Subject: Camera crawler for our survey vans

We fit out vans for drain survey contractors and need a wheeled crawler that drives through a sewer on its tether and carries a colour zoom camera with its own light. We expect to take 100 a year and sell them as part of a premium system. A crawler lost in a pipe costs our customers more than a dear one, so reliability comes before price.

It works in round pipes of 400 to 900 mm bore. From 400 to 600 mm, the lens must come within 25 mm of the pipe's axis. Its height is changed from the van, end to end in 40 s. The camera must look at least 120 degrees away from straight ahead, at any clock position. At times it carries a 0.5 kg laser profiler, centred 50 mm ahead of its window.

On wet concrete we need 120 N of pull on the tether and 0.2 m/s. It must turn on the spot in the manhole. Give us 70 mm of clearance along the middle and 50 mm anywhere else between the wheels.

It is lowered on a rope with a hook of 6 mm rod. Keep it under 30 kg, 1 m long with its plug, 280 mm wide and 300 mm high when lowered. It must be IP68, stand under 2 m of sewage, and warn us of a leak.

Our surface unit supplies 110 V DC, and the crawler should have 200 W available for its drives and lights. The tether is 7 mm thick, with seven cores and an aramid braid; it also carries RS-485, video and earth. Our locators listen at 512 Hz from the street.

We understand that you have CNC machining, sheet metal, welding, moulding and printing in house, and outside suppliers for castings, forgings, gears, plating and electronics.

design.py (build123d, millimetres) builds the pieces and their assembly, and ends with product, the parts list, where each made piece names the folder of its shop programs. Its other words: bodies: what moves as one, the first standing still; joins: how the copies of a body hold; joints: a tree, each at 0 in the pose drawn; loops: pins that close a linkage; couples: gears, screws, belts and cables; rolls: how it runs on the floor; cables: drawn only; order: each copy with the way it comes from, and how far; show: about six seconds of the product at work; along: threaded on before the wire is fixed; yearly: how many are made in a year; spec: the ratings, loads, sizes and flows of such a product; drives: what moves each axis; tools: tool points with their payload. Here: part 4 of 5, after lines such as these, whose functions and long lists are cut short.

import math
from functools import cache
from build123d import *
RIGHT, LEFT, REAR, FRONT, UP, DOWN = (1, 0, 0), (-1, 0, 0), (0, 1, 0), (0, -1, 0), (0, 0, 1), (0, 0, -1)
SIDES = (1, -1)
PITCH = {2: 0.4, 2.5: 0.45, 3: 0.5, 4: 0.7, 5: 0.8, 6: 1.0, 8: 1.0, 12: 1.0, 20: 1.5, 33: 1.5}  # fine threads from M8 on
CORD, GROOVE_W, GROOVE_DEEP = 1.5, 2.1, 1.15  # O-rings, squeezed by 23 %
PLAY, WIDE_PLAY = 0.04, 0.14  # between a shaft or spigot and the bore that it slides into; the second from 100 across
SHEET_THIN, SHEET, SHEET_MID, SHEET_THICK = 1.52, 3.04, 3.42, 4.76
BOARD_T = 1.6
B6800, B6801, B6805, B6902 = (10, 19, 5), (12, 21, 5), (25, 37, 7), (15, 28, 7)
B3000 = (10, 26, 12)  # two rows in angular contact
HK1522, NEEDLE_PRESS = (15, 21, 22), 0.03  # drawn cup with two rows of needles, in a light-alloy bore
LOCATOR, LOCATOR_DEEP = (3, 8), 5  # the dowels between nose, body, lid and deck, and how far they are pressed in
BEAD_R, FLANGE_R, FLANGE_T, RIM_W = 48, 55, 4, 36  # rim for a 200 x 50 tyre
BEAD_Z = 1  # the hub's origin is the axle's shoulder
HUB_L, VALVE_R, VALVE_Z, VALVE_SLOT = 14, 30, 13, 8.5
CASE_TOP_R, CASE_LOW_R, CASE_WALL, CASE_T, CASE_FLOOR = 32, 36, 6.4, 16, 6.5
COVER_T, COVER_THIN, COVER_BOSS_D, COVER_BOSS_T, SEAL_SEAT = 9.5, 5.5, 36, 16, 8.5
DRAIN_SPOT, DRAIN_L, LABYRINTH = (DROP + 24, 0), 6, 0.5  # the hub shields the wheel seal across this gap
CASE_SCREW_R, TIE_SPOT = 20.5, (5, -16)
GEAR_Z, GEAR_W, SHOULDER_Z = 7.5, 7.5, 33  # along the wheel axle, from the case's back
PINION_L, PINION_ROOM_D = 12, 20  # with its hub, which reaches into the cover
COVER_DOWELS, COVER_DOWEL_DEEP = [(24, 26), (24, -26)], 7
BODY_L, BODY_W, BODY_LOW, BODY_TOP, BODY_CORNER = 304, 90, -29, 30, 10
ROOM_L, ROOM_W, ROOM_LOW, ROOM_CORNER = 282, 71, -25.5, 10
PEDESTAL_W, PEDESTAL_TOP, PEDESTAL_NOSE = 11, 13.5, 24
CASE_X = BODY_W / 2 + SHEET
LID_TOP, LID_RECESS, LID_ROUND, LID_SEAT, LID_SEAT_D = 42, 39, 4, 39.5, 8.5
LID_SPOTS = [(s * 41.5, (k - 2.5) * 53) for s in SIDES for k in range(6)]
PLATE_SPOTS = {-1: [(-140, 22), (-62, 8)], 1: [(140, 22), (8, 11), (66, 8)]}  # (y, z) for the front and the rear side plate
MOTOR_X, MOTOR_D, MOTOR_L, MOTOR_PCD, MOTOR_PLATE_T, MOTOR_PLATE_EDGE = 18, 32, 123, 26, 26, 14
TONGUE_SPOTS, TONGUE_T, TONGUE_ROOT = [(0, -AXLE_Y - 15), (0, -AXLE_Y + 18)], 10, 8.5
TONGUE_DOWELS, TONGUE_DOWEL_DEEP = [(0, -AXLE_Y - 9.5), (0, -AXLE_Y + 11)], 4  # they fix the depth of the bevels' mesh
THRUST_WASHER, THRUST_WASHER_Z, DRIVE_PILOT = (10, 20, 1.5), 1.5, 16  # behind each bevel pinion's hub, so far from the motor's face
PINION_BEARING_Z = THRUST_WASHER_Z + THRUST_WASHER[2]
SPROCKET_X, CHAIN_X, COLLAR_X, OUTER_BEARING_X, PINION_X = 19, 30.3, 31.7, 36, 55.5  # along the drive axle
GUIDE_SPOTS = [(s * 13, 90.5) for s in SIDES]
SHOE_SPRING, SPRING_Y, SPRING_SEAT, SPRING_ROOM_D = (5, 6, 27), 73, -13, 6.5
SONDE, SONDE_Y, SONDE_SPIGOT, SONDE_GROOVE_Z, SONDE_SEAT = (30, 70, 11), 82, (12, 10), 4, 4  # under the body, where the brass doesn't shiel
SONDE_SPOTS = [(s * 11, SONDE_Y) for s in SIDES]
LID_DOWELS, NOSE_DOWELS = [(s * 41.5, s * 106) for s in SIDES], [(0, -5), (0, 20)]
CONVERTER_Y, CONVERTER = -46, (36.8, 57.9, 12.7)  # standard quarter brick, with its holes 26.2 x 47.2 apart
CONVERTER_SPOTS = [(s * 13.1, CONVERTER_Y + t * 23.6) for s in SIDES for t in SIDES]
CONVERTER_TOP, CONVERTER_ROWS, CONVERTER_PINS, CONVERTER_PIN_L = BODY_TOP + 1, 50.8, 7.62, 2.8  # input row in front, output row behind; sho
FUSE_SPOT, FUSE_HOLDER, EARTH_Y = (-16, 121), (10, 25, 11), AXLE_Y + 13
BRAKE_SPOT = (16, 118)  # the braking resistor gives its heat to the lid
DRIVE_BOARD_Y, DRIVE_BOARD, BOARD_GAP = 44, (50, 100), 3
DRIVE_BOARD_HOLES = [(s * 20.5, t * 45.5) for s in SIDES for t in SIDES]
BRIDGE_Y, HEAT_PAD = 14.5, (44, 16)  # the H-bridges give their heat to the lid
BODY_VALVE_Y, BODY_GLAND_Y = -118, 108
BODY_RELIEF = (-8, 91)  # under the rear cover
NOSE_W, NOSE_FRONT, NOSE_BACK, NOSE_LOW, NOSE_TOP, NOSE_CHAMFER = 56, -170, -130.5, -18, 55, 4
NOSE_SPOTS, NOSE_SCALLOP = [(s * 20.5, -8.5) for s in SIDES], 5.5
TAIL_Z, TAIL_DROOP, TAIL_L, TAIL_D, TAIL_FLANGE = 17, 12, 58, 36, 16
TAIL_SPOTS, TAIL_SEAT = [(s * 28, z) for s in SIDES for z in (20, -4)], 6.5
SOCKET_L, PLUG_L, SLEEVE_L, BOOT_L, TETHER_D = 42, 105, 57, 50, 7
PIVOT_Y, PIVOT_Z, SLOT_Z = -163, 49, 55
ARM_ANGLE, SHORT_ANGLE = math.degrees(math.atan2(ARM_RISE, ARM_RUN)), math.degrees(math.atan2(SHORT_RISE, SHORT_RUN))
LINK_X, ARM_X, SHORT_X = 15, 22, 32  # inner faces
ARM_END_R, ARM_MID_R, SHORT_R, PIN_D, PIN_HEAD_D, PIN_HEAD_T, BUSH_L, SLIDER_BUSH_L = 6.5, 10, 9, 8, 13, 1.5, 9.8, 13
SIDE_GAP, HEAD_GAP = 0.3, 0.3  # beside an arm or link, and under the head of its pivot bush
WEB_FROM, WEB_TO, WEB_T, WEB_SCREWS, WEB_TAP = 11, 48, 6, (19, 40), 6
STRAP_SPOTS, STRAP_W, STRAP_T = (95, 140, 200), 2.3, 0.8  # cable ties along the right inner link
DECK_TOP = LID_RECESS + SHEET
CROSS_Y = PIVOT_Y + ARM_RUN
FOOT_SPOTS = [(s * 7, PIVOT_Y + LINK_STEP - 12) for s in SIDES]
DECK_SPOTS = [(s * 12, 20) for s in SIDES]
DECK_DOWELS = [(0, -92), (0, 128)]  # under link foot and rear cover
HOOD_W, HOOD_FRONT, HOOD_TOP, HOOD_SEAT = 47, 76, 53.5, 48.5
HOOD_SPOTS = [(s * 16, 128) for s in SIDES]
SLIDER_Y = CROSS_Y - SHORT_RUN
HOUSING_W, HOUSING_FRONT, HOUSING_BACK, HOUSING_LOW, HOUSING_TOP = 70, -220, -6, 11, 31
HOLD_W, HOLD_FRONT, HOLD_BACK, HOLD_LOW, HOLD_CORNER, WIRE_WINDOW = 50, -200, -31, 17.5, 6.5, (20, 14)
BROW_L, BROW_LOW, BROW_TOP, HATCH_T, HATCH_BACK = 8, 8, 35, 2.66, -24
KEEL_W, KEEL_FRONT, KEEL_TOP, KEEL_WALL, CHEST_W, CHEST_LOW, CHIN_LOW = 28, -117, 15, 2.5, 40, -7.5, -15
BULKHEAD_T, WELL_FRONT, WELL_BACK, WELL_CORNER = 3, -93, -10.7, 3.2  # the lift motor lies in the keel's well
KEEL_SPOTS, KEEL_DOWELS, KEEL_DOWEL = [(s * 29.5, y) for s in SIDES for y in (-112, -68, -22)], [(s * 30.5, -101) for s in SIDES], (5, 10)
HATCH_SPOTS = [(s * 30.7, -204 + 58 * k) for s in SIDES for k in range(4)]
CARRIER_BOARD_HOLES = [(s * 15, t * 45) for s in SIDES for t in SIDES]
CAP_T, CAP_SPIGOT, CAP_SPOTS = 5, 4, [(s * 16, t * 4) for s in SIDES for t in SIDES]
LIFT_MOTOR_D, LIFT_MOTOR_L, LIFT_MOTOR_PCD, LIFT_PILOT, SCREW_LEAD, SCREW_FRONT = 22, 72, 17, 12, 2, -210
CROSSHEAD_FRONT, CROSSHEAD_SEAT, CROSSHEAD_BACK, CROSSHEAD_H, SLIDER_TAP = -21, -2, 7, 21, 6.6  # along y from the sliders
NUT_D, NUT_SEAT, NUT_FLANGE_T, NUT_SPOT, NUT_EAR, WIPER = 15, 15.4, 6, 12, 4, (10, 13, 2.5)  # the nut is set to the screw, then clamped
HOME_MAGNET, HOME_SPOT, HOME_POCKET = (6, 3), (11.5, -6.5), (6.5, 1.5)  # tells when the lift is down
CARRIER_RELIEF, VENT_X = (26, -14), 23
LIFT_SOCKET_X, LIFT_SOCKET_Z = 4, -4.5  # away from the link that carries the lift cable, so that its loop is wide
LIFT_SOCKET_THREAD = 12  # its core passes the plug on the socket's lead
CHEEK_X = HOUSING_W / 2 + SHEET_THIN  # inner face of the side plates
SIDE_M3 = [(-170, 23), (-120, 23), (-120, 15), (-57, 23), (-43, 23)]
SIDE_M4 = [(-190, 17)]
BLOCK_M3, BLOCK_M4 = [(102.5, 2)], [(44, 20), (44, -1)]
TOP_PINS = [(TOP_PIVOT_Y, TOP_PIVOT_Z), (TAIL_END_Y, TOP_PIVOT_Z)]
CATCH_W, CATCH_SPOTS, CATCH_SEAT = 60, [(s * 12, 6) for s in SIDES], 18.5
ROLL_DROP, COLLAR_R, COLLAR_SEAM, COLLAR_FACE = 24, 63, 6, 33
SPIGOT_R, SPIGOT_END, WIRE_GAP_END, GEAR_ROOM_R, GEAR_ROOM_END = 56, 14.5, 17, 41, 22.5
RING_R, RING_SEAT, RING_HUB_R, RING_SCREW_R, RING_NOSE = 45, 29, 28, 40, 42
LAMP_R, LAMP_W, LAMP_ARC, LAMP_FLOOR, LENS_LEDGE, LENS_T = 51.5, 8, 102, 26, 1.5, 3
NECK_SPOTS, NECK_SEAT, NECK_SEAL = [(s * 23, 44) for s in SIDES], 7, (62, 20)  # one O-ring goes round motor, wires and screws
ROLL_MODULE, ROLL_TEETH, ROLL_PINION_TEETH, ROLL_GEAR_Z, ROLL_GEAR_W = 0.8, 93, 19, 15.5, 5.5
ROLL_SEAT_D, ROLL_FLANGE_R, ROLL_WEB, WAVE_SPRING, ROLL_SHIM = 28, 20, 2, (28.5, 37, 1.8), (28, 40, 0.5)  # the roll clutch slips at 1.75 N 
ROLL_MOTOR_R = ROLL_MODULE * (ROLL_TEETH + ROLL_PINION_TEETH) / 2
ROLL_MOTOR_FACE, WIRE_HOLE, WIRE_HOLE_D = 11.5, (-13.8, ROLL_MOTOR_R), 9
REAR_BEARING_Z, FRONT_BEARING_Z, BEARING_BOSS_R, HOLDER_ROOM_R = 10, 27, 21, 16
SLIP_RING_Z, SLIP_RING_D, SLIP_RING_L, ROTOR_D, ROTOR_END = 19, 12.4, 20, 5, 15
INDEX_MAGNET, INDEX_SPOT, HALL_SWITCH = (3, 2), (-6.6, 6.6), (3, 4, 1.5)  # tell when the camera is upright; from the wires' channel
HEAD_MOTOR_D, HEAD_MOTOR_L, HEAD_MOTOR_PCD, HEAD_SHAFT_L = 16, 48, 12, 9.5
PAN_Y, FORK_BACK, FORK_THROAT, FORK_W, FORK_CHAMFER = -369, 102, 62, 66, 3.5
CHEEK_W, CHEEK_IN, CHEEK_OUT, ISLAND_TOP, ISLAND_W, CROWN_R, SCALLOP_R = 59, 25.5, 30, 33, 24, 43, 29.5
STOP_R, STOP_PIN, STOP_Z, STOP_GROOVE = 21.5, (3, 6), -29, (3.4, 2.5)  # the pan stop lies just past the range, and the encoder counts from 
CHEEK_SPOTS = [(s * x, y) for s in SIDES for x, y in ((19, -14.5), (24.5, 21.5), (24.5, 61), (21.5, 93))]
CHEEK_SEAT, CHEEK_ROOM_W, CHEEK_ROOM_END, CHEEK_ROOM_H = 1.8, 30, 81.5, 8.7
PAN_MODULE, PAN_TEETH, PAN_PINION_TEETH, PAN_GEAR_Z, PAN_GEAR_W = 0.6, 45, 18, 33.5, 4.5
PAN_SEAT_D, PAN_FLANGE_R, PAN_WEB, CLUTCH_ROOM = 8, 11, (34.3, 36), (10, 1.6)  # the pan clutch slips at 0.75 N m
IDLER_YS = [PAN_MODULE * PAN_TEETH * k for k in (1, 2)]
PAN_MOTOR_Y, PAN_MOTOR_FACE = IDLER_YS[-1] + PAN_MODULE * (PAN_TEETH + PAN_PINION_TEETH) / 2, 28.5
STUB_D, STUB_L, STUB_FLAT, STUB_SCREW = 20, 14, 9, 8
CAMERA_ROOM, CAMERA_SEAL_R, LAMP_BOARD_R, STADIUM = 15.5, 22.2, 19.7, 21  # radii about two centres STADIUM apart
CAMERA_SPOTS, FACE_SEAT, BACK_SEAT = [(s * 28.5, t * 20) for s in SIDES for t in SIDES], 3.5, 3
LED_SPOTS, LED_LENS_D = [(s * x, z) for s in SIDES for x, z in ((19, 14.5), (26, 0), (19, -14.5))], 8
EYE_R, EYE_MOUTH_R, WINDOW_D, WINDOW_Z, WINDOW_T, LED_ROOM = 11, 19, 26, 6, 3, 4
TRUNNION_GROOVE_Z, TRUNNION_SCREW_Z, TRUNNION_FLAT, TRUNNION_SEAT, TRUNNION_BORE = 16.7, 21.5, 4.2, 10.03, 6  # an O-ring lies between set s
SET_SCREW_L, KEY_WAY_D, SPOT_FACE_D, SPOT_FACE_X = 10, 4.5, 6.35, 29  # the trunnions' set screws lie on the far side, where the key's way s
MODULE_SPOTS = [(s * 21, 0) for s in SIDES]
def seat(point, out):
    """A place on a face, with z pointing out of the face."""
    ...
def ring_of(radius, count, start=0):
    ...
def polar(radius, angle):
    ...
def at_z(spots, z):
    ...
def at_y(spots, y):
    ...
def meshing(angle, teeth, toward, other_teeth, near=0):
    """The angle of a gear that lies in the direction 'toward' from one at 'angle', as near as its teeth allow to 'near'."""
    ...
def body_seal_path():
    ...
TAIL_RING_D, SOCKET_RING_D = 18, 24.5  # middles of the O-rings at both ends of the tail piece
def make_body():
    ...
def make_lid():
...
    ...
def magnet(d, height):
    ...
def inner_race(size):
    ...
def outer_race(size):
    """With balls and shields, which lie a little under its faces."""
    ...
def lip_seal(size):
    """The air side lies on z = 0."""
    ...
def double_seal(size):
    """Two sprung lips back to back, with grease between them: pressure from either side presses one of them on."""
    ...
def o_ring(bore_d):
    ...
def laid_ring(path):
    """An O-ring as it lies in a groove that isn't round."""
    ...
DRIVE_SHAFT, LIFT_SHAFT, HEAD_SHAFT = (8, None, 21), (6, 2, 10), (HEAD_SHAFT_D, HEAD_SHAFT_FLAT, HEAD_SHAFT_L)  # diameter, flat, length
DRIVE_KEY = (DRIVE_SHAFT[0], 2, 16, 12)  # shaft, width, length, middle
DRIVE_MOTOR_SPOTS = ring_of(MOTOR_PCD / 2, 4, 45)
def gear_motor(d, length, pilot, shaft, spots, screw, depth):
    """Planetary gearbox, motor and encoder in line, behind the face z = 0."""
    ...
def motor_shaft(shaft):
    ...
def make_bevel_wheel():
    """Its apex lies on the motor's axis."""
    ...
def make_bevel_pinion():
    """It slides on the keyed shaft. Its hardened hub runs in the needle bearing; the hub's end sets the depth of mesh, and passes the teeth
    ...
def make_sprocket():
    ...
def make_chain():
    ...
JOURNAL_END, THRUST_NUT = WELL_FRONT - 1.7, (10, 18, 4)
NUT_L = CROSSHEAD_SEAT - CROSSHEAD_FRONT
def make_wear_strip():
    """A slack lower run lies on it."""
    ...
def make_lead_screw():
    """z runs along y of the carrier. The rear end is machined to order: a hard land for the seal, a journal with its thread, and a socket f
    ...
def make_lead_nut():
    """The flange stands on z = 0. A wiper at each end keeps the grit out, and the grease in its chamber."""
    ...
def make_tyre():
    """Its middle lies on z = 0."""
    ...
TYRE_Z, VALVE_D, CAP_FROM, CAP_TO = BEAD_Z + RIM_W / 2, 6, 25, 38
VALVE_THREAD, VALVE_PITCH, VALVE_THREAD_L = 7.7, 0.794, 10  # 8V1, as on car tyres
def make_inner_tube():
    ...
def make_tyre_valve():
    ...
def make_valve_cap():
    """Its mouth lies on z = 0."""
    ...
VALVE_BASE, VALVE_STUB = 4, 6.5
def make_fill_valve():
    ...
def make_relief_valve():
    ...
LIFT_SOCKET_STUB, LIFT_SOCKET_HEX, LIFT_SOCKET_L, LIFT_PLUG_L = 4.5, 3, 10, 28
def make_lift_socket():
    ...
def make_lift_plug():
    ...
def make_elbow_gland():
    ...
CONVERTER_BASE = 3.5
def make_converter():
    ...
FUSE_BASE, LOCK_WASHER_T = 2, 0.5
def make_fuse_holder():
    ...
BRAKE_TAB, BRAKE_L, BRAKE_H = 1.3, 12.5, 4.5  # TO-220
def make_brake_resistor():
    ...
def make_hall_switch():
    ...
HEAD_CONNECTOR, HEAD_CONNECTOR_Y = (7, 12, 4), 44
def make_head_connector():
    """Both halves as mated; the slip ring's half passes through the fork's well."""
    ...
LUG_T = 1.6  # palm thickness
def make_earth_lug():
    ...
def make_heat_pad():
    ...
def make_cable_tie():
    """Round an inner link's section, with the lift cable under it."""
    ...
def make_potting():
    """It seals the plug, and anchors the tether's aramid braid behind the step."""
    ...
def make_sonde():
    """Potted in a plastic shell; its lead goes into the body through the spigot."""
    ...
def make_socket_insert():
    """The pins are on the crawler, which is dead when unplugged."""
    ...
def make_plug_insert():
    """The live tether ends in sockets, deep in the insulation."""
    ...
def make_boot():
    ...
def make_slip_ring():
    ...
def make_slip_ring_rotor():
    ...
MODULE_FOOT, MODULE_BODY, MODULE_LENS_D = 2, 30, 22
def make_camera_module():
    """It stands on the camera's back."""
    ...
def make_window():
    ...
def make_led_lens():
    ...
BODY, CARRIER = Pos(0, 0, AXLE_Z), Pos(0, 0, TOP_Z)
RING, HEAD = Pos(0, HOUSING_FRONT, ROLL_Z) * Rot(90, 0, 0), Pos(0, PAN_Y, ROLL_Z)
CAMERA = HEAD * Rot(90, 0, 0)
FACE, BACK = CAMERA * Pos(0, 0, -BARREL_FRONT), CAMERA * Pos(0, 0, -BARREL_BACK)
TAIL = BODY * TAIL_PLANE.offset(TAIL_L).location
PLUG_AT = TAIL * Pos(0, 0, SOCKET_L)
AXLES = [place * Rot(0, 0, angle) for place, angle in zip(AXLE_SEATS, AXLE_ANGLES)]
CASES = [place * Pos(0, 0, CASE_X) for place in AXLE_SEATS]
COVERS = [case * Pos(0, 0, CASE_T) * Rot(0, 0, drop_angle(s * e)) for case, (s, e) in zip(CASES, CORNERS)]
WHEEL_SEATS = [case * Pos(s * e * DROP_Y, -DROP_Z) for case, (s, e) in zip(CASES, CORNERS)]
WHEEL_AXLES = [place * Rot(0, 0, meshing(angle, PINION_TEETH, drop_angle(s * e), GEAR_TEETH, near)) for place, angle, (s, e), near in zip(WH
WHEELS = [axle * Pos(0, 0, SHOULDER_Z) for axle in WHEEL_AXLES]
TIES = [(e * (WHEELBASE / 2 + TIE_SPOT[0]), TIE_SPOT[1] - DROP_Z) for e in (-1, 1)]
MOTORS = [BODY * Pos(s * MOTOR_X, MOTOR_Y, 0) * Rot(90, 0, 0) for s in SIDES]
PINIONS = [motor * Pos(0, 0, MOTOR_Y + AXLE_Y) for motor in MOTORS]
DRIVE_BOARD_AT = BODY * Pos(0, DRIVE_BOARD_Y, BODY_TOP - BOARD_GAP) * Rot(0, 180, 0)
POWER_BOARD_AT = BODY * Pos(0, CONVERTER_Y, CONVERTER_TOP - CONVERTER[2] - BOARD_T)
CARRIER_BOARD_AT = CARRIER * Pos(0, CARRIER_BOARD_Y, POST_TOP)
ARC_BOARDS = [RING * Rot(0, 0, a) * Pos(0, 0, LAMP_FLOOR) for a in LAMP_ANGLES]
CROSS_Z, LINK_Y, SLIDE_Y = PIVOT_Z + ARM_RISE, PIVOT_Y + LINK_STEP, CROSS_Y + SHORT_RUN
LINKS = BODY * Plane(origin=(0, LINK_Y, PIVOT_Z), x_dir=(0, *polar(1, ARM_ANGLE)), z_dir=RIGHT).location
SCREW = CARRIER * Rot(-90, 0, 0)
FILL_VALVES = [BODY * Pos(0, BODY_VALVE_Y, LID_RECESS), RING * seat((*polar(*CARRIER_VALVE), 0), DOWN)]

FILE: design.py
LIFT_SOCKET = CARRIER * seat((LIFT_SOCKET_X, HOUSING_BACK, LIFT_SOCKET_Z), REAR)
LIFT_MOTOR = CARRIER * Pos(0, WELL_FRONT, 0) * Rot(90, 0, 0)
CAP = CARRIER * Pos(0, KEEL_FRONT, 0) * Rot(90, 0, 0)
NUT = SCREW * Pos(0, 0, SLIDER_Y + CROSSHEAD_SEAT)
HOLDER = RING * Rot(0, 0, WIRE_ANGLE - 90)
ROLL_MOTOR = RING * Pos(0, ROLL_MOTOR_R, ROLL_MOTOR_FACE)
ROLL_SHAFT = ROLL_MOTOR * Rot(0, 0, meshing(0, ROLL_TEETH, 90, ROLL_PINION_TEETH))
IDLER_ANGLES = [meshing(0, PAN_TEETH, 90, PAN_TEETH)]
IDLER_ANGLES += [meshing(IDLER_ANGLES[0], PAN_TEETH, 90, PAN_TEETH)]
PAN_MOTOR = HEAD * Pos(0, PAN_MOTOR_Y, PAN_MOTOR_FACE)
PAN_SHAFT = PAN_MOTOR * Rot(0, 0, meshing(IDLER_ANGLES[1], PAN_TEETH, 90, PAN_PINION_TEETH))
CHEEKS = [HEAD, HEAD * Rot(0, 180, 0)]  # upper, lower
TRUNNIONS = [HEAD, HEAD * Rot(180, 0, 0)]
SQUEEZED = GROOVE_DEEP / 2  # an O-ring's middle lies so far under the face


def lying(x, y, z, angle=0):
    """A flat piece drawn in (y, z), with its underside at x."""
    return Plane(origin=(x, y, z), x_dir=(0, *polar(1, angle)), z_dir=RIGHT).location


def pair(inner, thickness, y, z, angle=0):
    """The left and the right copy of a flat piece."""
    return [lying(x, y, z, angle) for x in (inner, -inner - thickness)]


def flanks(x, spots):
    """Places on the left and then the right side, looking outward."""
    return [seat((s * x, y, z), (s, 0, 0)) for s in SIDES for y, z in spots]


def seats(points, out):
    return [seat(p, out) for p in points]


def up(z):
    return Pos(0, 0, z)


def down(z):
    return Pos(0, 0, z) * Rot(180, 0, 0)


if __name__ == "__main__":
    front_plate, rear_plate, case, case_mirrored, drop_cover = make_front_side_plate(), make_rear_side_plate(), make_drop_case(), make_mirrored_drop_case(), make_drop_cover()
    drive_axle, bearing_carrier, axle_spacer, wheel_axle, tie_rod = make_drive_axle(), make_bearing_carrier(), make_axle_spacer(), make_wheel_axle(), make_tie_rod()
    drop_pinion, drop_gear, bevel_wheel, bevel_pinion, sprocket, chain = make_drop_pinion(), make_drop_gear(), make_bevel_wheel(), make_bevel_pinion(), make_sprocket(), make_chain()
    hub, rim, tyre, inner_tube, tyre_valve, valve_cap = make_hub(), make_rim(), make_tyre(), make_inner_tube(), make_tyre_valve(), make_valve_cap()
    long_arm, short_arm, inner_link, arm_bush = make_long_arm(), make_short_arm(), make_inner_link(), make_arm_bush()
    chain_shoe, wear_strip = make_chain_shoe(), make_wear_strip()
    pivot_bush, cross_pin, slide_pin, cross_spacer, cable_tie = make_pivot_bush(), make_cross_pin(), make_slide_pin(), make_cross_spacer(), make_cable_tie()
    arc_board, arc_lens, lens_bed, pan_idler, cheek_cover, led_lens = make_arc_board(), make_arc_lens(), make_lens_bed(), make_pan_idler(), make_cheek_cover(), make_led_lens()
    drive_motor = gear_motor(MOTOR_D, MOTOR_L, DRIVE_PILOT - PLAY / 2, DRIVE_SHAFT, DRIVE_MOTOR_SPOTS, 3, 5)
    head_motor = gear_motor(HEAD_MOTOR_D, HEAD_MOTOR_L, 6, HEAD_SHAFT, HEAD_MOTOR_SPOTS, 2, 4.5)
    cheek_ring, camera_ring = laid_ring(cheek_room(2)), laid_ring(stadium(CAMERA_SEAL_R))
    bushes = [BODY * p for p in flanks(ARM_OUT + HEAD_GAP, [(PIVOT_Y, PIVOT_Z)]) + flanks(LINK_X + SHEET_THICK + HEAD_GAP, [(LINK_Y, PIVOT_Z)])]
    slider_bush, sliders = make_slider_bush(), [CARRIER * p for p in flanks(SLIDER_HEAD_X, [(SLIDER_Y, 0)])]
    crossings, slides = [BODY * p for p in flanks(0, [(CROSS_Y, CROSS_Z)])], [BODY * p for p in flanks(0, [(SLIDE_Y, SLOT_Z)])]
    links = [BODY * p for p in pair(LINK_X, SHEET_THICK, LINK_Y, PIVOT_Z, ARM_ANGLE)]
    assembly = Compound(children=[
        BODY * make_body(),  # Body-1
        BODY * make_lid(),  # Lid-1
        BODY * up(BODY_TOP - SQUEEZED) * laid_ring(body_seal_path()),  # Lid seal-1
        *[BODY * p * button_screw(4, 16) for p in seats(at_z(LID_SPOTS, LID_SEAT), UP)],  # Lid screw
        *[BODY * Pos(x, y, BODY_TOP - LOCATOR_DEEP) * dowel(*LOCATOR) for x, y in LID_DOWELS],  # Lid dowel
        FILL_VALVES[0] * make_fill_valve(),  # Body valve-1
        FILL_VALVES[0] * up(VALVE_BASE) * valve_cap,  # Body valve cap-1
        *[p * make_relief_valve() for p in (BODY * Pos(*BODY_RELIEF, LID_RECESS), CARRIER * Pos(*CARRIER_RELIEF, HOUSING_TOP))],  # Relief valve
        BODY * Pos(0, BODY_GLAND_Y, LID_RECESS) * make_elbow_gland(),  # Elbow gland-1
        BODY * Pos(0, CONVERTER_Y, CONVERTER_TOP) * make_converter(),  # Converter-1
        *[BODY * p * cap_screw(3, 8) for p in seats(at_z(CONVERTER_SPOTS, CONVERTER_TOP - CONVERTER_BASE), DOWN)],  # Converter screw
        POWER_BOARD_AT * make_power_board(),  # Power board-1
        BODY * Pos(*FUSE_SPOT, BODY_TOP) * make_fuse_holder(),  # Fuse holder-1
        BODY * seat((*FUSE_SPOT, BODY_TOP - FUSE_BASE), DOWN) * cap_screw(3, 6),  # Fuse holder screw-1
        BODY * Pos(*BRAKE_SPOT, BODY_TOP) * make_brake_resistor(),  # Brake resistor-1
        BODY * seat((*BRAKE_SPOT, BODY_TOP - BRAKE_TAB), DOWN) * cap_screw(3, 6),  # Resistor screw-1
        BODY * Pos(0, EARTH_Y, PEDESTAL_TOP) * Rot(0, 0, 90) * make_earth_lug(),  # Earth lug-1
        BODY * Pos(0, EARTH_Y, PEDESTAL_TOP + LUG_T) * sleeve(4.3, 8, LOCK_WASHER_T),  # Earth washer-1
        BODY * Pos(0, EARTH_Y, PEDESTAL_TOP + LUG_T + LOCK_WASHER_T) * button_screw(4, 8),  # Earth screw-1
        BODY * Pos(0, DRIVE_BOARD_Y + BRIDGE_Y, BODY_TOP) * make_heat_pad(),  # Heat pad-1
        DRIVE_BOARD_AT * make_drive_board(),  # Drive board-1
        *[DRIVE_BOARD_AT * Pos(x, y, -BOARD_GAP) * sleeve(3.2, 6, BOARD_GAP) for x, y in DRIVE_BOARD_HOLES],  # Board spacer
        *[DRIVE_BOARD_AT * Pos(x, y, BOARD_T) * cap_screw(3, 10) for x, y in DRIVE_BOARD_HOLES],  # Drive board screw
        BODY * Pos(0, SONDE_Y, BODY_LOW) * make_sonde(),  # Sonde-1
        BODY * Pos(0, SONDE_Y, BODY_LOW + SONDE_GROOVE_Z + GROOVE_W / 2) * o_ring(9.5),  # Sonde O-ring-1
        *[BODY * p * cap_screw(3, 10) for p in seats(at_z(SONDE_SPOTS, BODY_LOW - SONDE_SEAT), DOWN)],  # Sonde screw
        BODY * make_motor_plate(),  # Motor plate-1
        *[BODY * p * cap_screw(4, 16) for p in seats(at_z(TONGUE_SPOTS, PEDESTAL_TOP + TONGUE_T), UP)],  # Motor plate screw
        *[BODY * Pos(x, y, PEDESTAL_TOP - TONGUE_DOWEL_DEEP) * dowel(3, 16) for x, y in TONGUE_DOWELS],  # Motor plate dowel
        *[p * drive_motor for p in MOTORS],  # Drive motor
        *[p * motor_shaft(DRIVE_SHAFT) for p in MOTORS],  # Drive motor shaft
        *[p * Pos(x, y, MOTOR_PLATE_T) * sunk_screw(3, 30) for p in MOTORS for x, y in DRIVE_MOTOR_SPOTS],  # Drive motor screw
        *[p * bevel_pinion for p in PINIONS],  # Bevel pinion
        *[p * parallel_key(*DRIVE_KEY) for p in MOTORS],  # Pinion key
        *[p * up(THRUST_WASHER_Z) * sleeve(*THRUST_WASHER) for p in MOTORS],  # Thrust washer
        *[p * up(PINION_BEARING_Z) * sleeve(HK1522[0] + PLAY / 2, *HK1522[1:]) for p in MOTORS],  # Pinion bearing
        *[p * up(MOTOR_X) * bevel_wheel for p in AXLES[::2]],  # Bevel wheel
        *[p * axle_spacer for p in AXLES[1::2]],  # Axle spacer
        *[p * sprocket for p in AXLES],  # Sprocket
        *[BODY * lying(s * CHAIN_X, 0, 0) * chain for s in SIDES],  # Chain
        BODY * make_chain_guide(),  # Chain guide-1
        *[BODY * p * button_screw(4, 8) for p in seats(at_z(GUIDE_SPOTS, GUIDE_FLOOR), UP)],  # Guide screw
        *[BODY * Pos(s * SPRING_X, 0, 0) * chain_shoe for s in SIDES],  # Chain shoe
        *[BODY * Pos(s * SPRING_X, SPRING_Y, SPRING_SEAT) * sleeve(*SHOE_SPRING) for s in SIDES],  # Shoe spring
        *[BODY * Pos(s * CHAIN_X, 0, ROOM_LOW) * wear_strip for s in SIDES],  # Wear strip
        *[p * drive_axle for p in AXLES],  # Drive axle
        *[p * parallel_key(*AXLE_KEY) for p in AXLES],  # Sprocket key
        *[p * up(PEDESTAL_W / 2 - B6801[2]) * inner_race(B6801) for p in AXLES],  # Pedestal bearing inner ring
        *[p * up(PEDESTAL_W / 2 - B6801[2]) * outer_race(B6801) for p in AXLES],  # Pedestal bearing outer ring
        *[p * bearing_carrier for p in AXLES],  # Bearing carrier
        *[p * up(OUTER_BEARING_X) * inner_race(B6801) for p in AXLES],  # Carrier bearing inner ring
        *[p * up(OUTER_BEARING_X) * outer_race(B6801) for p in AXLES],  # Carrier bearing outer ring
        *[p * down(SEALS_X + AXLE_SEAL[2]) * lip_seal(AXLE_SEAL) for p in AXLES],  # Inner axle seal
        *[p * up(SEALS_X + AXLE_SEAL[2]) * lip_seal(AXLE_SEAL) for p in AXLES],  # Outer axle seal
        *[p * up(x + GROOVE_W / 2) * o_ring(25.5) for p in AXLES for x in CARRIER_GROOVES],  # Carrier O-ring
        *[BODY * p * front_plate for p in pair(BODY_W / 2, SHEET, 0, 0)],  # Front side plate
        *[BODY * p * rear_plate for p in pair(BODY_W / 2, SHEET, 0, 0)],  # Rear side plate
        *[BODY * p * button_screw(4, 8) for p in flanks(CASE_X, PLATE_SPOTS[-1] + PLATE_SPOTS[1])],  # Side plate screw
        *[p * case for p in CASES[1:3]],  # Drop case
        *[p * case_mirrored for p in CASES[::3]],  # Mirrored drop case
        *[p * Pos(x, y, CASE_FLOOR) * sunk_screw(4, 14) for p in CASES for x, y in ring_of(CASE_SCREW_R, 4, 45)],  # Case screw
        *[BODY * lying(0, y, z) * tie_rod for y, z in TIES],  # Tie rod

        *[BODY * p * sunk_screw(4, 14) for p in flanks(CASE_X + CASE_FLOOR, TIES)],  # Tie rod screw
        *[p * up(PINION_X) * drop_pinion for p in AXLES],  # Drop pinion
        *[p * up(PINION_X + PINION_L) * sleeve(4.3, 12, 1) for p in AXLES],  # Pinion washer
        *[p * up(PINION_X + PINION_L + 1) * button_screw(4, 8) for p in AXLES],  # Pinion screw
        *[p * wheel_axle for p in WHEEL_AXLES],  # Wheel axle
        *[p * up(GEAR_Z) * drop_gear for p in WHEEL_AXLES],  # Drop gear
        *[p * up(CASE_FLOOR - B6801[2]) * inner_race(B6801) for p in WHEEL_SEATS],  # Case bearing inner ring
        *[p * up(CASE_FLOOR - B6801[2]) * outer_race(B6801) for p in WHEEL_SEATS],  # Case bearing outer ring
        *[p * up(CASE_T) * inner_race(B6902) for p in WHEEL_SEATS],  # Wheel bearing inner ring
        *[p * up(CASE_T) * outer_race(B6902) for p in WHEEL_SEATS],  # Wheel bearing outer ring
        *[p * up(CASE_T + SEAL_SEAT) * double_seal(WHEEL_SEAL) for p in WHEEL_SEATS],  # Wheel seal
        *[p * drop_cover for p in COVERS],  # Drop cover
        *[p * Pos(x, y, -COVER_DOWEL_DEEP) * dowel(3, 10) for p in COVERS for x, y in COVER_DOWELS],  # Cover dowel
        *[p * Pos(*point) * sunk_screw(2.5, 12) for p in COVERS for point in COVER_SCREWS[:3]],  # Upper cover screw
        *[p * Pos(*point) * sunk_screw(2.5, 16) for p in COVERS for point in COVER_SCREWS[3:]],  # Drop cover screw
        *[p * Pos(*DRAIN_SPOT, COVER_T) * button_screw(5, DRAIN_L) for p in COVERS],  # Drain plug
        *[p * hub for p in WHEELS],  # Hub
        *[p * rim for p in WHEELS],  # Rim
        *[p * place * sunk_screw(4, 12) for p in WHEELS for place in seats(at_z(RIM_SPOTS, BEAD_Z - FLANGE_T), DOWN)],  # Rim screw
        *[p * up(TYRE_Z) * tyre for p in WHEELS],  # Tyre
        *[p * inner_tube for p in WHEELS],  # Inner tube
        *[p * tyre_valve for p in WHEELS],  # Tyre valve
        *[p * Pos(VALVE_R, 0, CAP_FROM) * valve_cap for p in WHEELS],  # Tyre valve cap
        *[p * up(HUB_L) * sleeve(5.3, 15, 1) for p in WHEELS],  # Wheel washer
        *[p * up(HUB_L + 1) * button_screw(5, 10) for p in WHEELS],  # Wheel screw
        BODY * make_nose(),  # Nose-1
        *[BODY * p * button_screw(5, 18) for p in seats(at_y(NOSE_SPOTS, NOSE_FRONT + NOSE_SCALLOP), FRONT)],  # Nose screw
        *[BODY * p * dowel(*LOCATOR) for p in seats(at_y(NOSE_DOWELS, LOCATOR_DEEP - BODY_L / 2), FRONT)],  # Nose dowel
        BODY * make_tail_piece(),  # Tail piece-1
        BODY * seat((0, BODY_L / 2 + SQUEEZED, TAIL_Z), REAR) * o_ring(TAIL_RING_D - CORD),  # Tail O-ring-1
        *[BODY * p * cap_screw(5, 12) for p in seats(at_y(TAIL_SPOTS, BODY_L / 2 + TAIL_SEAT), REAR)],  # Tail screw
        TAIL * make_socket(),  # Socket-1
        TAIL * up(-SQUEEZED) * o_ring(SOCKET_RING_D - CORD),  # Socket O-ring-1
        TAIL * up(INSERT_Z) * make_socket_insert(),  # Socket insert-1
        TAIL * make_coupling_ring(),  # Coupling ring-1
        PLUG_AT * make_plug(),  # Plug-1
        PLUG_AT * seat((0, -KEY_R, PLUG_SHOULDER + KEY_DEEP), DOWN) * dowel(*KEY_PIN),  # Key pin-1
        TAIL * up(PLUG_GROOVE_Z + GROOVE_W / 2) * o_ring(23),  # Plug O-ring-1
        TAIL * down(MATING_Z + PLUG_INSERT_L) * make_plug_insert(),  # Plug insert-1
        PLUG_AT * make_potting(),  # Potting-1
        PLUG_AT * up(PLUG_L) * make_plug_sleeve(),  # Plug sleeve-1
        PLUG_AT * up(PLUG_L + SLEEVE_L) * make_boot(),  # Boot-1
        BODY * make_deck(),  # Deck-1
        *[BODY * p * button_screw(4, 8) for p in seats(at_z(DECK_SPOTS, DECK_TOP), UP)],  # Deck screw
        *[BODY * Pos(x, y, LID_RECESS - LOCATOR_DEEP) * dowel(*LOCATOR) for x, y in DECK_DOWELS],  # Deck dowel
        BODY * make_rear_cover(),  # Rear cover-1
        *[BODY * p * cap_screw(4, 14) for p in seats(at_z(HOOD_SPOTS, HOOD_SEAT), UP)],  # Rear cover screw
        BODY * make_link_foot(),  # Link foot-1
        *[BODY * p * cap_screw(4, 16) for p in seats(at_z(FOOT_SPOTS, FOOT_SEAT), UP)],  # Link foot screw
        *[BODY * p * long_arm for p in pair(ARM_X, SHEET_THICK, PIVOT_Y, PIVOT_Z, ARM_ANGLE)],  # Long arm
        *[CARRIER * p * arm_bush for p in flanks(ARM_OUT, TOP_PINS[:1])],  # Arm bush
        *[BODY * p * short_arm for p in pair(SHORT_X, SHEET_MID, CROSS_Y, CROSS_Z, -SHORT_ANGLE)],  # Short arm
        *[p * inner_link for p in links],  # Inner link
        LINKS * make_link_web(),  # Link web-1
        *[LINKS * seat((x, -WEB_T / 2, s * (LINK_X + SHEET_THICK)), (0, 0, s)) * sunk_screw(2.5, 10) for s in SIDES for x in WEB_SCREWS],  # Web screw
        *[LINKS * Pos(u, 0, -LINK_X - SHEET_THICK / 2) * Rot(0, 90, 0) * cable_tie for u in STRAP_SPOTS],  # Cable tie
        *[p * pivot_bush for p in bushes],  # Pivot bush
        *[p * slider_bush for p in sliders],  # Slider bush
        *[p * up(PIN_HEAD_T) * sunk_screw(4, 20) for p in bushes + sliders],  # Pivot screw
        *[p * down(ARM_X) * cross_pin for p in crossings],  # Cross pin
        *[p * up(ARM_OUT) * cross_spacer for p in crossings],  # Cross spacer
        *[p * up(CROSS_END_X) * sleeve(4.3, 12, 1) for p in crossings],  # Cross washer
        *[p * up(CROSS_END_X + 1) * button_screw(4, 10) for p in crossings],  # Cross screw
        *[p * down(SLIDE_HEAD_X) * slide_pin for p in slides],  # Slide pin
        *[p * up(SHORT_X + SHEET_MID) * button_screw(4, 8) for p in slides],  # Slide screw
        CARRIER * make_housing(),  # Housing-1
        CARRIER * make_hatch(),  # Hatch-1
        CARRIER * up(HOUSING_TOP - SQUEEZED) * laid_ring(hatch_seal_path()),  # Hatch seal-1
        *[CARRIER * p * sunk_screw(2.5, 8) for p in seats(at_z(HATCH_SPOTS, HOUSING_TOP + HATCH_T), UP)],  # Hatch screw
        LIFT_SOCKET * make_lift_socket(),  # Lift socket-1
        LIFT_SOCKET * up(LIFT_SOCKET_HEX) * make_lift_plug(),  # Lift plug-1
        CARRIER * Pos(*HOME_SWITCH, HOLD_LOW) * make_hall_switch(),  # Home switch-1
        CARRIER_BOARD_AT * make_carrier_board(),  # Carrier board-1
        *[CARRIER_BOARD_AT * Pos(x, y, BOARD_T) * cap_screw(2.5, 6) for x, y in CARRIER_BOARD_HOLES],  # Carrier board screw
        CARRIER * make_keel(),  # Keel-1
        CARRIER * up(KEEL_TOP - SQUEEZED) * laid_ring(keel_seal_path()),  # Keel seal-1
        *[CARRIER * p * sunk_screw(3, 10) for p in seats(at_z(KEEL_SPOTS, HOUSING_LOW), DOWN)],  # Keel screw
        *[CARRIER * Pos(x, y, HOUSING_LOW) * dowel(*KEEL_DOWEL) for x, y in KEEL_DOWELS],  # Keel dowel
        LIFT_MOTOR * gear_motor(LIFT_MOTOR_D, LIFT_MOTOR_L, LIFT_PILOT - PLAY / 2, LIFT_SHAFT, LIFT_MOTOR_SPOTS, 2, 4.5),  # Lift motor-1
        LIFT_MOTOR * motor_shaft(LIFT_SHAFT),  # Lift motor shaft-1
        *[LIFT_MOTOR * Pos(x, y, BULKHEAD_T) * sunk_screw(2, 6) for x, y in LIFT_MOTOR_SPOTS],  # Lift motor screw
        SCREW * make_lead_screw(),  # Lead screw-1
        SCREW * up(THRUST_Y) * inner_race(B3000),  # Thrust bearing inner ring-1
        SCREW * up(THRUST_Y) * outer_race(B3000),  # Thrust bearing outer ring-1
        SCREW * up(THRUST_Y + B3000[2]) * slotted_nut(*THRUST_NUT),  # Thrust nut-1
        CAP * make_screw_cap(),  # Screw cap-1
        CAP * up(CAP_GROOVE_Z + GROOVE_W / 2) * o_ring(23),  # Cap O-ring-1
        CAP * down(CAP_T) * double_seal(SCREW_SEAL),  # Screw seal-1
        *[CAP * Pos(x, y, CAP_T) * sunk_screw(3, 10) for x, y in CAP_SPOTS],  # Cap screw
        CARRIER * Pos(0, SLIDER_Y, 0) * make_crosshead(),  # Crosshead-1
        CARRIER * Pos(0, SLIDER_Y, 0) * seat((*HOME_SPOT, CROSSHEAD_H / 2), DOWN) * magnet(*HOME_MAGNET),  # Home magnet-1
        NUT * make_lead_nut(),  # Lead nut-1
        *[NUT * p * sleeve(*WIPER) for p in (up(-NUT_L), down(NUT_FLANGE_T))],  # Wiper
        *[NUT * p * cap_screw(4, 25) for p in seats(at_z(NUT_SPOTS, -NUT_L), DOWN)],  # Nut screw
        CARRIER * make_top_cover(),  # Top cover-1
        CARRIER * lying(CHEEK_X + SHEET, 0, 0) * make_left_carrier_plate(),  # Left carrier plate-1
        CARRIER * lying(-CHEEK_X - SHEET, 0, 0) * make_right_carrier_plate(),  # Right carrier plate-1
        *[CARRIER * p * sunk_screw(3, 10) for p in flanks(CHEEK_X + SHEET, SIDE_M3 + BLOCK_M3)],  # Small plate screw
        *[CARRIER * p * sunk_screw(4, 10) for p in flanks(CHEEK_X + SHEET, SIDE_M4 + BLOCK_M4 + TOP_PINS)],  # Large plate screw
        CARRIER * lying(0, *TOP_PINS[0]) * make_top_pin(),  # Top pin-1
        CARRIER * lying(0, *TOP_PINS[1]) * make_link_pin(),  # Link pin-1
        CARRIER * make_tail_block(),  # Tail block-1
        CARRIER * make_catch(),  # Catch-1
        *[CARRIER * p * cap_screw(4, 20) for p in seats(at_z(CATCH_SPOTS, CATCH_SEAT), DOWN)],  # Catch screw
        RING * make_back_plate(),  # Back plate-1
        FILL_VALVES[1] * make_fill_valve(),  # Carrier valve-1
        FILL_VALVES[1] * up(VALVE_BASE) * valve_cap,  # Carrier valve cap-1
        RING * Pos(0, ROLL_MOTOR_R, SQUEEZED) * laid_ring(neck_seal_path()),  # Neck seal-1
        *[RING * p * cap_screw(4, 16) for p in seats(at_z(NECK_SPOTS, NECK_SEAT), UP)],  # Neck screw
        ROLL_MOTOR * head_motor,  # Roll motor-1
        ROLL_SHAFT * motor_shaft(HEAD_SHAFT),  # Roll motor shaft-1
        *[ROLL_MOTOR * Pos(x, y, SPIGOT_END - ROLL_MOTOR_FACE) * sunk_screw(2, 6) for x, y in HEAD_MOTOR_SPOTS],  # Roll motor screw
        ROLL_SHAFT * up(ROLL_GEAR_Z - ROLL_MOTOR_FACE) * make_roll_pinion(),  # Roll pinion-1
        RING * make_spindle(),  # Spindle-1
        RING * up(ROLL_GEAR_Z) * make_roll_gear(),  # Roll gear-1
        RING * up(SPRING_Z) * make_wave_spring(),  # Roll clutch spring-1
        RING * down(CLIP_Z) * sleeve(*ROLL_SHIM),  # Roll clutch shim-1
        RING * up(CLIP_Z) * make_circlip(),  # Roll circlip-1
        HOLDER * make_slip_ring_holder(),  # Slip ring holder-1
        HOLDER * Pos(*INDEX_SPOT, HOLDER_TOP) * make_hall_switch(),  # Index switch-1
        HOLDER * Pos(*INDEX_SPOT, REAR_BEARING_Z) * magnet(*INDEX_MAGNET),  # Index magnet-1
        *[RING * up(z) * inner_race(B6805) for z in (REAR_BEARING_Z, FRONT_BEARING_Z)],  # Roll bearing inner ring
        *[RING * up(z) * outer_race(B6805) for z in (REAR_BEARING_Z, FRONT_BEARING_Z)],  # Roll bearing outer ring
        RING * up(SLIP_RING_Z) * make_slip_ring(),  # Slip ring-1
        RING * up(SLIP_RING_Z) * make_slip_ring_rotor(),  # Slip ring rotor-1
        RING * up(STUB_GROOVE_Z + GROOVE_W / 2) * o_ring(17.5),  # Spindle O-ring-1
        RING * make_collar(),  # Collar-1
        RING * up(BACK_GROOVE_Z + GROOVE_W / 2) * o_ring(109.5),  # Collar O-ring-1
        *[RING * p * sunk_screw(2.5, 10) for p in seats(at_z(BACK_SPOTS, 0), DOWN)],  # Collar screw
        *[p * arc_board for p in ARC_BOARDS],  # Arc board
        *[p * up(COLLAR_FACE - LENS_T - LAMP_FLOOR) * arc_lens for p in ARC_BOARDS],  # Arc lens
        *[p * up(COLLAR_FACE - LENS_T - LAMP_FLOOR) * lens_bed for p in ARC_BOARDS],  # Lens bed
        RING * make_inner_ring(),  # Inner ring-1
        RING * up(RING_GROOVE_Z + GROOVE_W / 2) * o_ring(53.5),  # Inner ring O-ring-1
        RING * down(RING_NOSE) * double_seal(ROLL_SEAL),  # Roll seal-1
        *[RING * p * sunk_screw(3, 8) for p in seats(at_z(RING_SPOTS, RING_FACE), UP)],  # Inner ring screw
        HEAD * make_fork(),  # Fork-1
        *[p * Pos(0, FORK_BACK - STUB_SCREW, STUB_FLAT + 20) * set_screw(4, 20) for p in CHEEKS],  # Fork set screw
        *[p * up(CHEEK_OUT) * cheek_cover for p in CHEEKS],  # Cheek cover
        *[p * up(CHEEK_OUT - SQUEEZED) * cheek_ring for p in CHEEKS],  # Cheek seal
        *[p * Pos(x, y, CHEEK_OUT + CHEEK_SEAT) * cap_screw(3, 6) for p in CHEEKS for x, y in CHEEK_SPOTS],  # Cheek screw
        *[p * up(PAN_BEARING_Z) * inner_race(B6800) for p in CHEEKS],  # Pan bearing inner ring
        *[p * up(PAN_BEARING_Z) * outer_race(B6800) for p in CHEEKS],  # Pan bearing outer ring
        *[p * up(PAN_BEARING_Z - 1.15) * o_ring(9.5) for p in CHEEKS],  # Trunnion O-ring
        PAN_MOTOR * head_motor,  # Pan motor-1
        PAN_SHAFT * motor_shaft(HEAD_SHAFT),  # Pan motor shaft-1
        *[PAN_MOTOR * Pos(x, y, ISLAND_TOP - PAN_MOTOR_FACE) * sunk_screw(2, 8) for x, y in HEAD_MOTOR_SPOTS],  # Pan motor screw
        PAN_SHAFT * up(PAN_GEAR_Z - PAN_MOTOR_FACE) * make_pan_pinion(),  # Pan pinion-1
        *[HEAD * Pos(0, y, IDLER_PIN_Z) * dowel(4, IDLER_PIN_L) for y in IDLER_YS],  # Idler pin
        *[HEAD * Pos(0, y, PAN_GEAR_Z) * Rot(0, 0, a) * pan_idler for y, a in zip(IDLER_YS, IDLER_ANGLES)],  # Pan idler
        HEAD * Pos(STOP_R, 0, STOP_Z) * dowel(*STOP_PIN),  # Stop pin-1
        TRUNNIONS[0] * make_gear_trunnion(),  # Gear trunnion-1
        HEAD * make_pan_gear(),  # Pan gear-1
        HEAD * up(PAN_WEB[1]) * make_disc_spring(),  # Pan clutch spring-1
        HEAD * up(TRUNNION_TOP) * sleeve(4.3, 12, 1),  # Pan clutch washer-1
        HEAD * up(TRUNNION_TOP + 1) * button_screw(4, 8),  # Pan clutch screw-1
        TRUNNIONS[1] * make_wire_trunnion(),  # Wire trunnion-1
        *[p * seat((-TRUNNION_FLAT - SET_SCREW_L, 0, TRUNNION_SCREW_Z), LEFT) * set_screw(3, SET_SCREW_L) for p in TRUNNIONS],  # Trunnion set screw
        *[p * up(TRUNNION_GROOVE_Z + GROOVE_W / 2) * o_ring(9.5) for p in TRUNNIONS],  # Barrel O-ring
        HEAD * Pos(0, HEAD_CONNECTOR_Y, -CHEEK_OUT) * make_head_connector(),  # Head connector-1
        CAMERA * make_camera_barrel(),  # Camera barrel-1
        FACE * make_camera_face(),  # Camera face-1
        BACK * make_camera_back(),  # Camera back-1
        *[p * camera_ring for p in (FACE * up(-SQUEEZED), BACK * up(SQUEEZED))],  # Camera seal
        *[FACE * p * cap_screw(2.5, 8) for p in seats(at_z(CAMERA_SPOTS, FACE_SEAT), UP)],  # Face screw
        *[BACK * p * cap_screw(2.5, 8) for p in seats(at_z(CAMERA_SPOTS, -BACK_SEAT), DOWN)],  # Back screw
        BACK * make_camera_module(),  # Camera module-1
        *[BACK * Pos(x, y, MODULE_FOOT) * cap_screw(2.5, 5) for x, y in MODULE_SPOTS],  # Module screw
        FACE * make_lamp_board(),  # Lamp board-1
        FACE * up(WINDOW_Z) * make_window(),  # Window-1
        *[FACE * Pos(x, y, WINDOW_Z) * led_lens for x, y in LED_SPOTS],  # LED lens
    ])


# ---------------------------------------------------------------- product
def one(*names, k=1):
    return [f"{name}-{k}" for name in names]


def every(name, count, first=1):
    return [f"{name}-{k}" for k in range(first, first + count)]


def share(name, count, k):
    """The copies that belong to the k-th of several like places."""
    return every(name, count, (k - 1) * count + 1)


def rings(name, k=1):
    return one(f"{name} inner ring", f"{name} outer ring", k=k)


def made(folder, material, finish):
    return {"folder": folder, "material": material, "finish": finish}


def bought(name, material, finish, grams, **more):
    return {"bought": name, "material": material, "finish": finish, "grams": grams, **more}


def thread(male, d, start, end, pitch=None):
    return {"male": male, "d": d, "pitch": pitch or PITCH[d], "from": list(start), "to": list(end)}


def tapped(spots, d, depth):
    return [thread(False, d, (x, y, 0), (x, y, -depth)) for x, y in spots]


def spot(place, x=0, y=0, z=0):
    return [round(v, 4) for v in (place * Pos(x, y, z)).position]

def way(place, x, y, z):
    return [round(v, 4) for v in (place * Pos(x, y, z)).position - place.position]


BRASS, ALLOY, STAINLESS, SHEET_STEEL, BRONZE = "brass C360", "aluminium 6061-T6", "stainless steel 303", "stainless steel 304", "phosphor bronze"
MADE = {
    (BRASS, "brass"): ["Body", "Lid", "Bearing carrier", "Axle spacer", "Tail piece", "Socket", "Coupling ring", "Roll gear", "Roll pinion", "Pan pinion", "Pan idler", "Pan gear"],
    (ALLOY, "aluminium"): ["Motor plate", "Drop case", "Mirrored drop case", "Drop cover", "Rear cover", "Link foot", "Link web", "Housing", "Hatch", "Keel", "Screw cap",
                           "Tail block", "Catch", "Back plate", "Collar", "Fork", "Cheek cover", "Camera barrel", "Camera face", "Camera back"],
    (ALLOY, "matt aluminium"): ["Hub", "Rim"],
    (ALLOY, "dark grey aluminium"): ["Inner ring"],
    (STAINLESS, "stainless steel"): ["Drive axle", "Tie rod", "Nose", "Plug", "Plug sleeve", "Crosshead", "Spindle", "Gear trunnion", "Wire trunnion"],
    ("stainless steel 420", "stainless steel"): ["Wheel axle", "Top pin", "Cross pin"],
    (SHEET_STEEL, "stainless steel"): ["Front side plate", "Rear side plate", "Deck", "Long arm", "Short arm", "Inner link", "Left carrier plate", "Right carrier plate"],
    (SHEET_STEEL, "matt stainless steel"): ["Top cover"],
    (BRONZE, "bronze"): ["Slider bush", "Slide pin", "Link pin", "Arm bush", "Cross spacer"],
    (BRONZE, "nickel"): ["Pivot bush"],
    ("steel C45", "steel"): ["Drop pinion", "Drop gear"],
    ("acetal (POM)", "white plastic"): ["Chain shoe"],
    ("PA12", "white plastic"): ["Chain guide", "Slip ring holder"],
    ("acrylic", "clear"): ["Arc lens"],
    ("FR4", "green plastic"): ["Drive board", "Carrier board", "Power board"],
    ("FR4", "black plastic"): ["Lamp board", "Arc board"]}
STANDARD = {
    "ISO7380 M4x16": ["Lid screw"], "ISO7380 M4x8": ["Side plate screw", "Pinion screw", "Deck screw", "Slide screw", "Earth screw", "Pan clutch screw", "Guide screw"],
    "ISO7380 M4x10": ["Cross screw"], "ISO7380 M5x10": ["Wheel screw"], "ISO7380 M5x18": ["Nose screw"],
    "ISO4762 M2.5x5": ["Module screw"], "ISO4762 M2.5x6": ["Carrier board screw"], "ISO4762 M2.5x8": ["Face screw", "Back screw"], "ISO4762 M3x6": ["Cheek screw", "Fuse holder screw", "Resistor screw"],
    "ISO4762 M3x8": ["Converter screw"], "ISO4762 M3x10": ["Drive board screw", "Sonde screw"], "ISO4762 M4x14": ["Rear cover screw"], "ISO4762 M4x16": ["Motor plate screw", "Link foot screw", "Neck screw"],
    "ISO4762 M4x20": ["Catch screw"], "ISO4762 M4x25": ["Nut screw"], "ISO4762 M5x12": ["Tail screw"],
    "ISO10642 M2x6": ["Lift motor screw", "Roll motor screw"], "ISO10642 M2x8": ["Pan motor screw"], "ISO10642 M2.5x8": ["Hatch screw"], "ISO10642 M2.5x10": ["Web screw", "Collar screw"],
    "ISO10642 M2.5x12": ["Upper cover screw"], "ISO10642 M2.5x16": ["Drop cover screw"], "ISO10642 M3x8": ["Inner ring screw"], "ISO10642 M3x30": ["Drive motor screw"],
    "ISO10642 M3x10": ["Cap screw", "Small plate screw", "Keel screw"],
    "ISO10642 M4x10": ["Large plate screw"], "ISO10642 M4x12": ["Rim screw"], "ISO10642 M4x14": ["Case screw", "Tie rod screw"], "ISO10642 M4x20": ["Pivot screw"],
    "ISO4026 M3x10": ["Trunnion set screw"], "ISO4026 M4x20": ["Fork set screw"], "MAGNET 3x2": ["Index magnet"], "MAGNET 6x3": ["Home magnet"],
    "ISO2338 3x6": ["Stop pin"], "ISO2338 3x8": ["Lid dowel", "Nose dowel", "Deck dowel"], "ISO2338 3x10": ["Cover dowel"], "ISO2338 3x14": ["Key pin"],
    "ISO2338 3x16": ["Motor plate dowel"], "ISO2338 4x10": ["Idler pin"], "ISO2338 5x10": ["Keel dowel"],
    "ORING 9.5x1.5": ["Trunnion O-ring", "Barrel O-ring", "Sonde O-ring"], "ORING 16.5x1.5": ["Tail O-ring"], "ORING 17.5x1.5": ["Spindle O-ring"],
    "ORING 23x1.5": ["Socket O-ring", "Plug O-ring", "Cap O-ring"], "ORING 25.5x1.5": ["Carrier O-ring"], "ORING 53.5x1.5": ["Inner ring O-ring"], "ORING 109.5x1.5": ["Collar O-ring"],
    **{f"BEARING {size}": [f"{name} bearing {ring} ring" for name in names for ring in ("inner", "outer")]
       for size, names in ((6801, ("Pedestal", "Carrier", "Case")), (6902, ("Wheel",)), (6805, ("Roll",)), (6800, ("Pan",)))}}
DRIVE_UNIT = "planetary gear motor 32 mm, 24 V 60 W, 79:1, 76 rpm, 4.5 N m, encoder, keyed shaft 8 mm"
LIFT_UNIT = "planetary gear motor 22 mm, 24 V 17 W, 172:1, 63 rpm, 1.8 N m, encoder"
HEAD_UNIT = "planetary gear motor 16 mm, 24 V 3 W, 370:1, 25 rpm, 0.3 N m, encoder"
LEAD_UNIT = "lead screw Tr10 x 2, stainless, cut to order with hard-chromed seal land and journal, with flanged bronze nut"
THRUST_UNIT = "double row angular contact ball bearing 3000, 10 x 26 x 12, C0 3.25 kN"
TYRE_UNIT, SLIP_UNIT = "pneumatic tyre 200 x 50 with inner tube and bent valve, 75 kg", "capsule slip ring 12.4 mm, 12 ways, 2 A"
FILL_UNIT = "fill valve M5, straight, with sealing ring and cap"


def rubber(name, grams):
    return bought(name, "rubber NBR", "black rubber", grams)


def valve_thread(male, start, heading):
    return thread(male, VALVE_THREAD, start, Vector(start) + Vector(heading) * VALVE_THREAD_L, VALVE_PITCH)


def cap_of(unit):
    return bought(unit, "PP", "black plastic", 0.6, threads=[valve_thread(False, (0, 0, 0), UP)])


pieces = {name: made(name.lower().replace(" ", "_"), *look) for look, names in MADE.items() for name in names}
pieces |= {name: {"bought": size, **({"material": "stainless steel 316", "finish": "stainless steel"} if size.startswith("ISO") else {})} for size, names in STANDARD.items() for name in names}
pieces["Tail piece"]["threads"] = [thread(False, SOCKET_THREAD, *[TAIL_PLANE.offset(z).origin for z in (TAIL_L, TAIL_L - SOCKET_STUB - 1)])]
pieces["Socket"]["threads"] = [thread(True, SOCKET_THREAD, (0, 0, -3), (0, 0, -SOCKET_STUB))]
pieces["Coupling ring"]["threads"] = [thread(False, PLUG_THREAD, (0, 0, SOCKET_L - SIDE_GAP), (0, 0, 29))]
pieces["Plug"]["threads"] = [thread(True, PLUG_THREAD, (0, 0, -3), (0, 0, -PLUG_STUB))]
pieces |= {
    "Drive motor": bought(DRIVE_UNIT, "steel", "black steel", 440, threads=tapped(DRIVE_MOTOR_SPOTS, 3, 5)), "Drive motor shaft": bought(DRIVE_UNIT, "steel C45", "steel", 11),
    "Lift motor": bought(LIFT_UNIT, "steel", "black steel", 130, threads=tapped(LIFT_MOTOR_SPOTS, 2, 4.5)), "Lift motor shaft": bought(LIFT_UNIT, "steel C45", "steel", 2),
    **{f"{axis} motor": bought(HEAD_UNIT, "steel", "black steel", 42, threads=tapped(HEAD_MOTOR_SPOTS, 2, 4.5)) for axis in ("Roll", "Pan")},
    **{f"{axis} motor shaft": bought(HEAD_UNIT, "steel C45", "steel", 1) for axis in ("Roll", "Pan")},
    "Bevel wheel": bought("bevel gear module 1.5, 30 teeth, 2.5:1, case-hardened, bore 12, keyway 4", "case-hardening steel 16MnCr5", "steel", 58),
    "Bevel pinion": bought("bevel gear module 1.5, 12 teeth, 2.5:1, case-hardened, hub ground to 15 h5, bore 8, keyway 2", "case-hardening steel 16MnCr5", "steel", 34),
    "Pinion bearing": bought("drawn cup needle bearing HK1522, 15 x 21 x 22, two rows, C0 16.5 kN", "bearing steel 100Cr6", "steel", 20),
    "Thrust washer": bought("thrust washer 10 x 20 x 1.5, steel-backed bronze and PTFE", "steel", "grey steel", 2.7),
    "Pinion key": bought("parallel key DIN6885 A {1} x {1} x {2}, steel C45".format(*DRIVE_KEY), "steel C45", "bright steel", 0.5),
    "Sprocket": bought("sprocket 04C-1, 20 teeth, bore 12, keyway 4", "steel C45", "steel", 54), "Chain": bought("roller chain 04C-1, simplex, 90 pitches", "steel", "grey steel", 80),
    "Lead screw": bought(LEAD_UNIT, STAINLESS, "stainless steel", 71, threads=[thread(True, THRUST_NUT[0], (0, 0, THRUST_Y + B3000[2] - 1), (0, 0, JOURNAL_END), 0.75)]),
    "Thrust nut": bought("shaft nut KM0, M10 x 0.75, 18 x 4", "steel", "steel", 4, threads=[thread(False, THRUST_NUT[0], (0, 0, 0), (0, 0, THRUST_NUT[2]), 0.75)]),
    **{f"Thrust bearing {ring} ring": bought(THRUST_UNIT, "bearing steel 100Cr6", "steel", grams) for ring, grams in (("inner", 9), ("outer", 20))},
    "Lead nut": bought(LEAD_UNIT, "bronze", "bronze", 27, threads=tapped(NUT_SPOTS, 4, -NUT_FLANGE_T)),
    "Wiper": bought("thread wiper for Tr10 x 2, 13 x 2.5, polyurethane", "TPU", "black rubber", 0.2),
    "Sprocket key": bought("parallel key DIN6885 A {1} x {1} x {2}, steel C45".format(*AXLE_KEY), "steel C45", "bright steel", 2.9),
    "Shoe spring": bought("compression spring, wire 0.5, 6 outside, 12 active coils, free length 45", "spring steel", "bright steel", 0.4),
    "Wear strip": bought("wear tape 9 x 1.5, UHMW-PE, self-adhesive, 170 long", "PE", "white plastic", 2.1),
    "Roll clutch spring": bought("nested wave spring 28.5 x 37, 3 turns of 0.4, free height 2.8, 380 N at 1.8", "spring steel", "bright steel", 4, flexible=True),
    "Roll clutch shim": bought("shim ring 28 x 40 x 0.5, steel, DIN 988", "spring steel", "bright steel", 2.5),
    "Roll circlip": bought("shaft circlip DIN 471 28 x 1.5, groove 26.6 x 1.6", "spring steel", "blackened spring steel", 2.7),
    "Pan clutch spring": bought("disc spring DIN 2093 B, 16 x 8.2 x 0.6, 410 N", "spring steel 51CrV4", "phosphated, dark grey", 0.7, flexible=True),
    "Drain plug": bought("sealing screw M5 x 6, button head with O-ring, stainless", "stainless steel 316", "stainless steel", 1.8, threads=[thread(True, 5, (0, 0, 0), (0, 0, -DRAIN_L))]),
    **{name: bought("large washer ISO7093 M4, 12 x 1, stainless", SHEET_STEEL, "stainless steel", 0.8) for name in ("Pinion washer", "Pan clutch washer")},
    "Cross washer": bought("large washer ISO7093 M4, 12 x 1, bronze", BRONZE, "bronze", 0.9),
    "Wheel washer": bought("large washer ISO7093 M5, 15 x 1, stainless", SHEET_STEEL, "stainless steel", 1.2),
    "Board spacer": bought("spacer M3, 6 x 3, nylon", "PA6", "white plastic", 0.1),
    **{name: rubber("rotary shaft seal {} x {} x {}, type A, nbr".format(*AXLE_SEAL), 3) for name in ("Inner axle seal", "Outer axle seal")},
    **{name: rubber("rotary shaft seal {} x {} x {}, type DC, two opposed lips, stainless springs, nbr".format(*size), grams)
       for name, size, grams in (("Wheel seal", WHEEL_SEAL, 5), ("Screw seal", SCREW_SEAL, 2), ("Roll seal", ROLL_SEAL, 7))},
    **{name: rubber(f"O-ring {math.floor(length / math.pi - CORD)} x 1.5, NBR 70, laid in its groove", round(length * 0.0022, 1))
       for name, path in (("Lid seal", body_seal_path()), ("Hatch seal", hatch_seal_path()), ("Keel seal", keel_seal_path()), ("Neck seal", neck_seal_path()),
                          ("Cheek seal", cheek_room(2)), ("Camera seal", stadium(CAMERA_SEAL_R)))
       for length in [path.wire().length]},
    "Tyre": bought(TYRE_UNIT, "rubber", "black rubber", 380), "Inner tube": bought(TYRE_UNIT, "butyl rubber", "black rubber", 70),
    "Tyre valve": bought(TYRE_UNIT, "brass", "brass", 8, threads=[valve_thread(True, (VALVE_R, 0, CAP_FROM), UP)]), "Tyre valve cap": cap_of(TYRE_UNIT),
    **{f"{room} valve": bought(FILL_UNIT, "brass", "nickel", 6, threads=[thread(True, 5, (0, 0, 0), (0, 0, -VALVE_STUB)), valve_thread(True, (0, 0, VALVE_BASE), UP)]) for room in ("Body", "Carrier")},
    "Body valve cap": cap_of(FILL_UNIT), "Carrier valve cap": cap_of(FILL_UNIT),
    "Relief valve": bought("pressure relief valve M5 for underwater housings, opens at 0.5 bar", "aluminium", "black aluminium", 2, threads=[thread(True, 5, (0, 0, 0), (0, 0, -VALVE_STUB))]),
    "Lift socket": bought("bulkhead connector M8, 6 pins, keyed, IP68, 30 V 2 A, mounting thread M12 x 1 with sealing ring", "brass", "nickel", 9,
                          threads=[thread(True, LIFT_SOCKET_THREAD, (0, 0, 0), (0, 0, -LIFT_SOCKET_STUB)), thread(True, 8, (0, 0, LIFT_SOCKET_HEX), (0, 0, LIFT_SOCKET_L))]),
    "Lift plug": bought("cable connector M8, 6 sockets, keyed, IP68, 30 V 2 A, moulded on the lift cable", "brass and polyurethane", "black plastic", 5,
                        threads=[thread(False, 8, (0, 0, 0), (0, 0, LIFT_SOCKET_L - LIFT_SOCKET_HEX))]),
    "Elbow gland": bought("elbow cable gland M8 x 1, IP68, for 3 to 4.5 mm, with sealing ring", "brass", "nickel", 12, threads=[thread(True, 8, (0, 0, 0), (0, 0, -7))]),
    "Converter": bought("DC-DC converter, quarter brick, 43 to 160 V in, 24 V 200 W out, isolated, on when its control pin is low, with current and heat limits", "aluminium and epoxy", "black plastic", 70),
    "Fuse holder": bought("covered fuse holder 5 x 20 with fuse T 3.15 A, 250 V DC, keyed two-pole plug, one M3 hole", "PA6", "black plastic", 4),
    "Brake resistor": bought("power resistor TO-220, 22 ohm 35 W, insulated tab", "epoxy", "black plastic", 2),
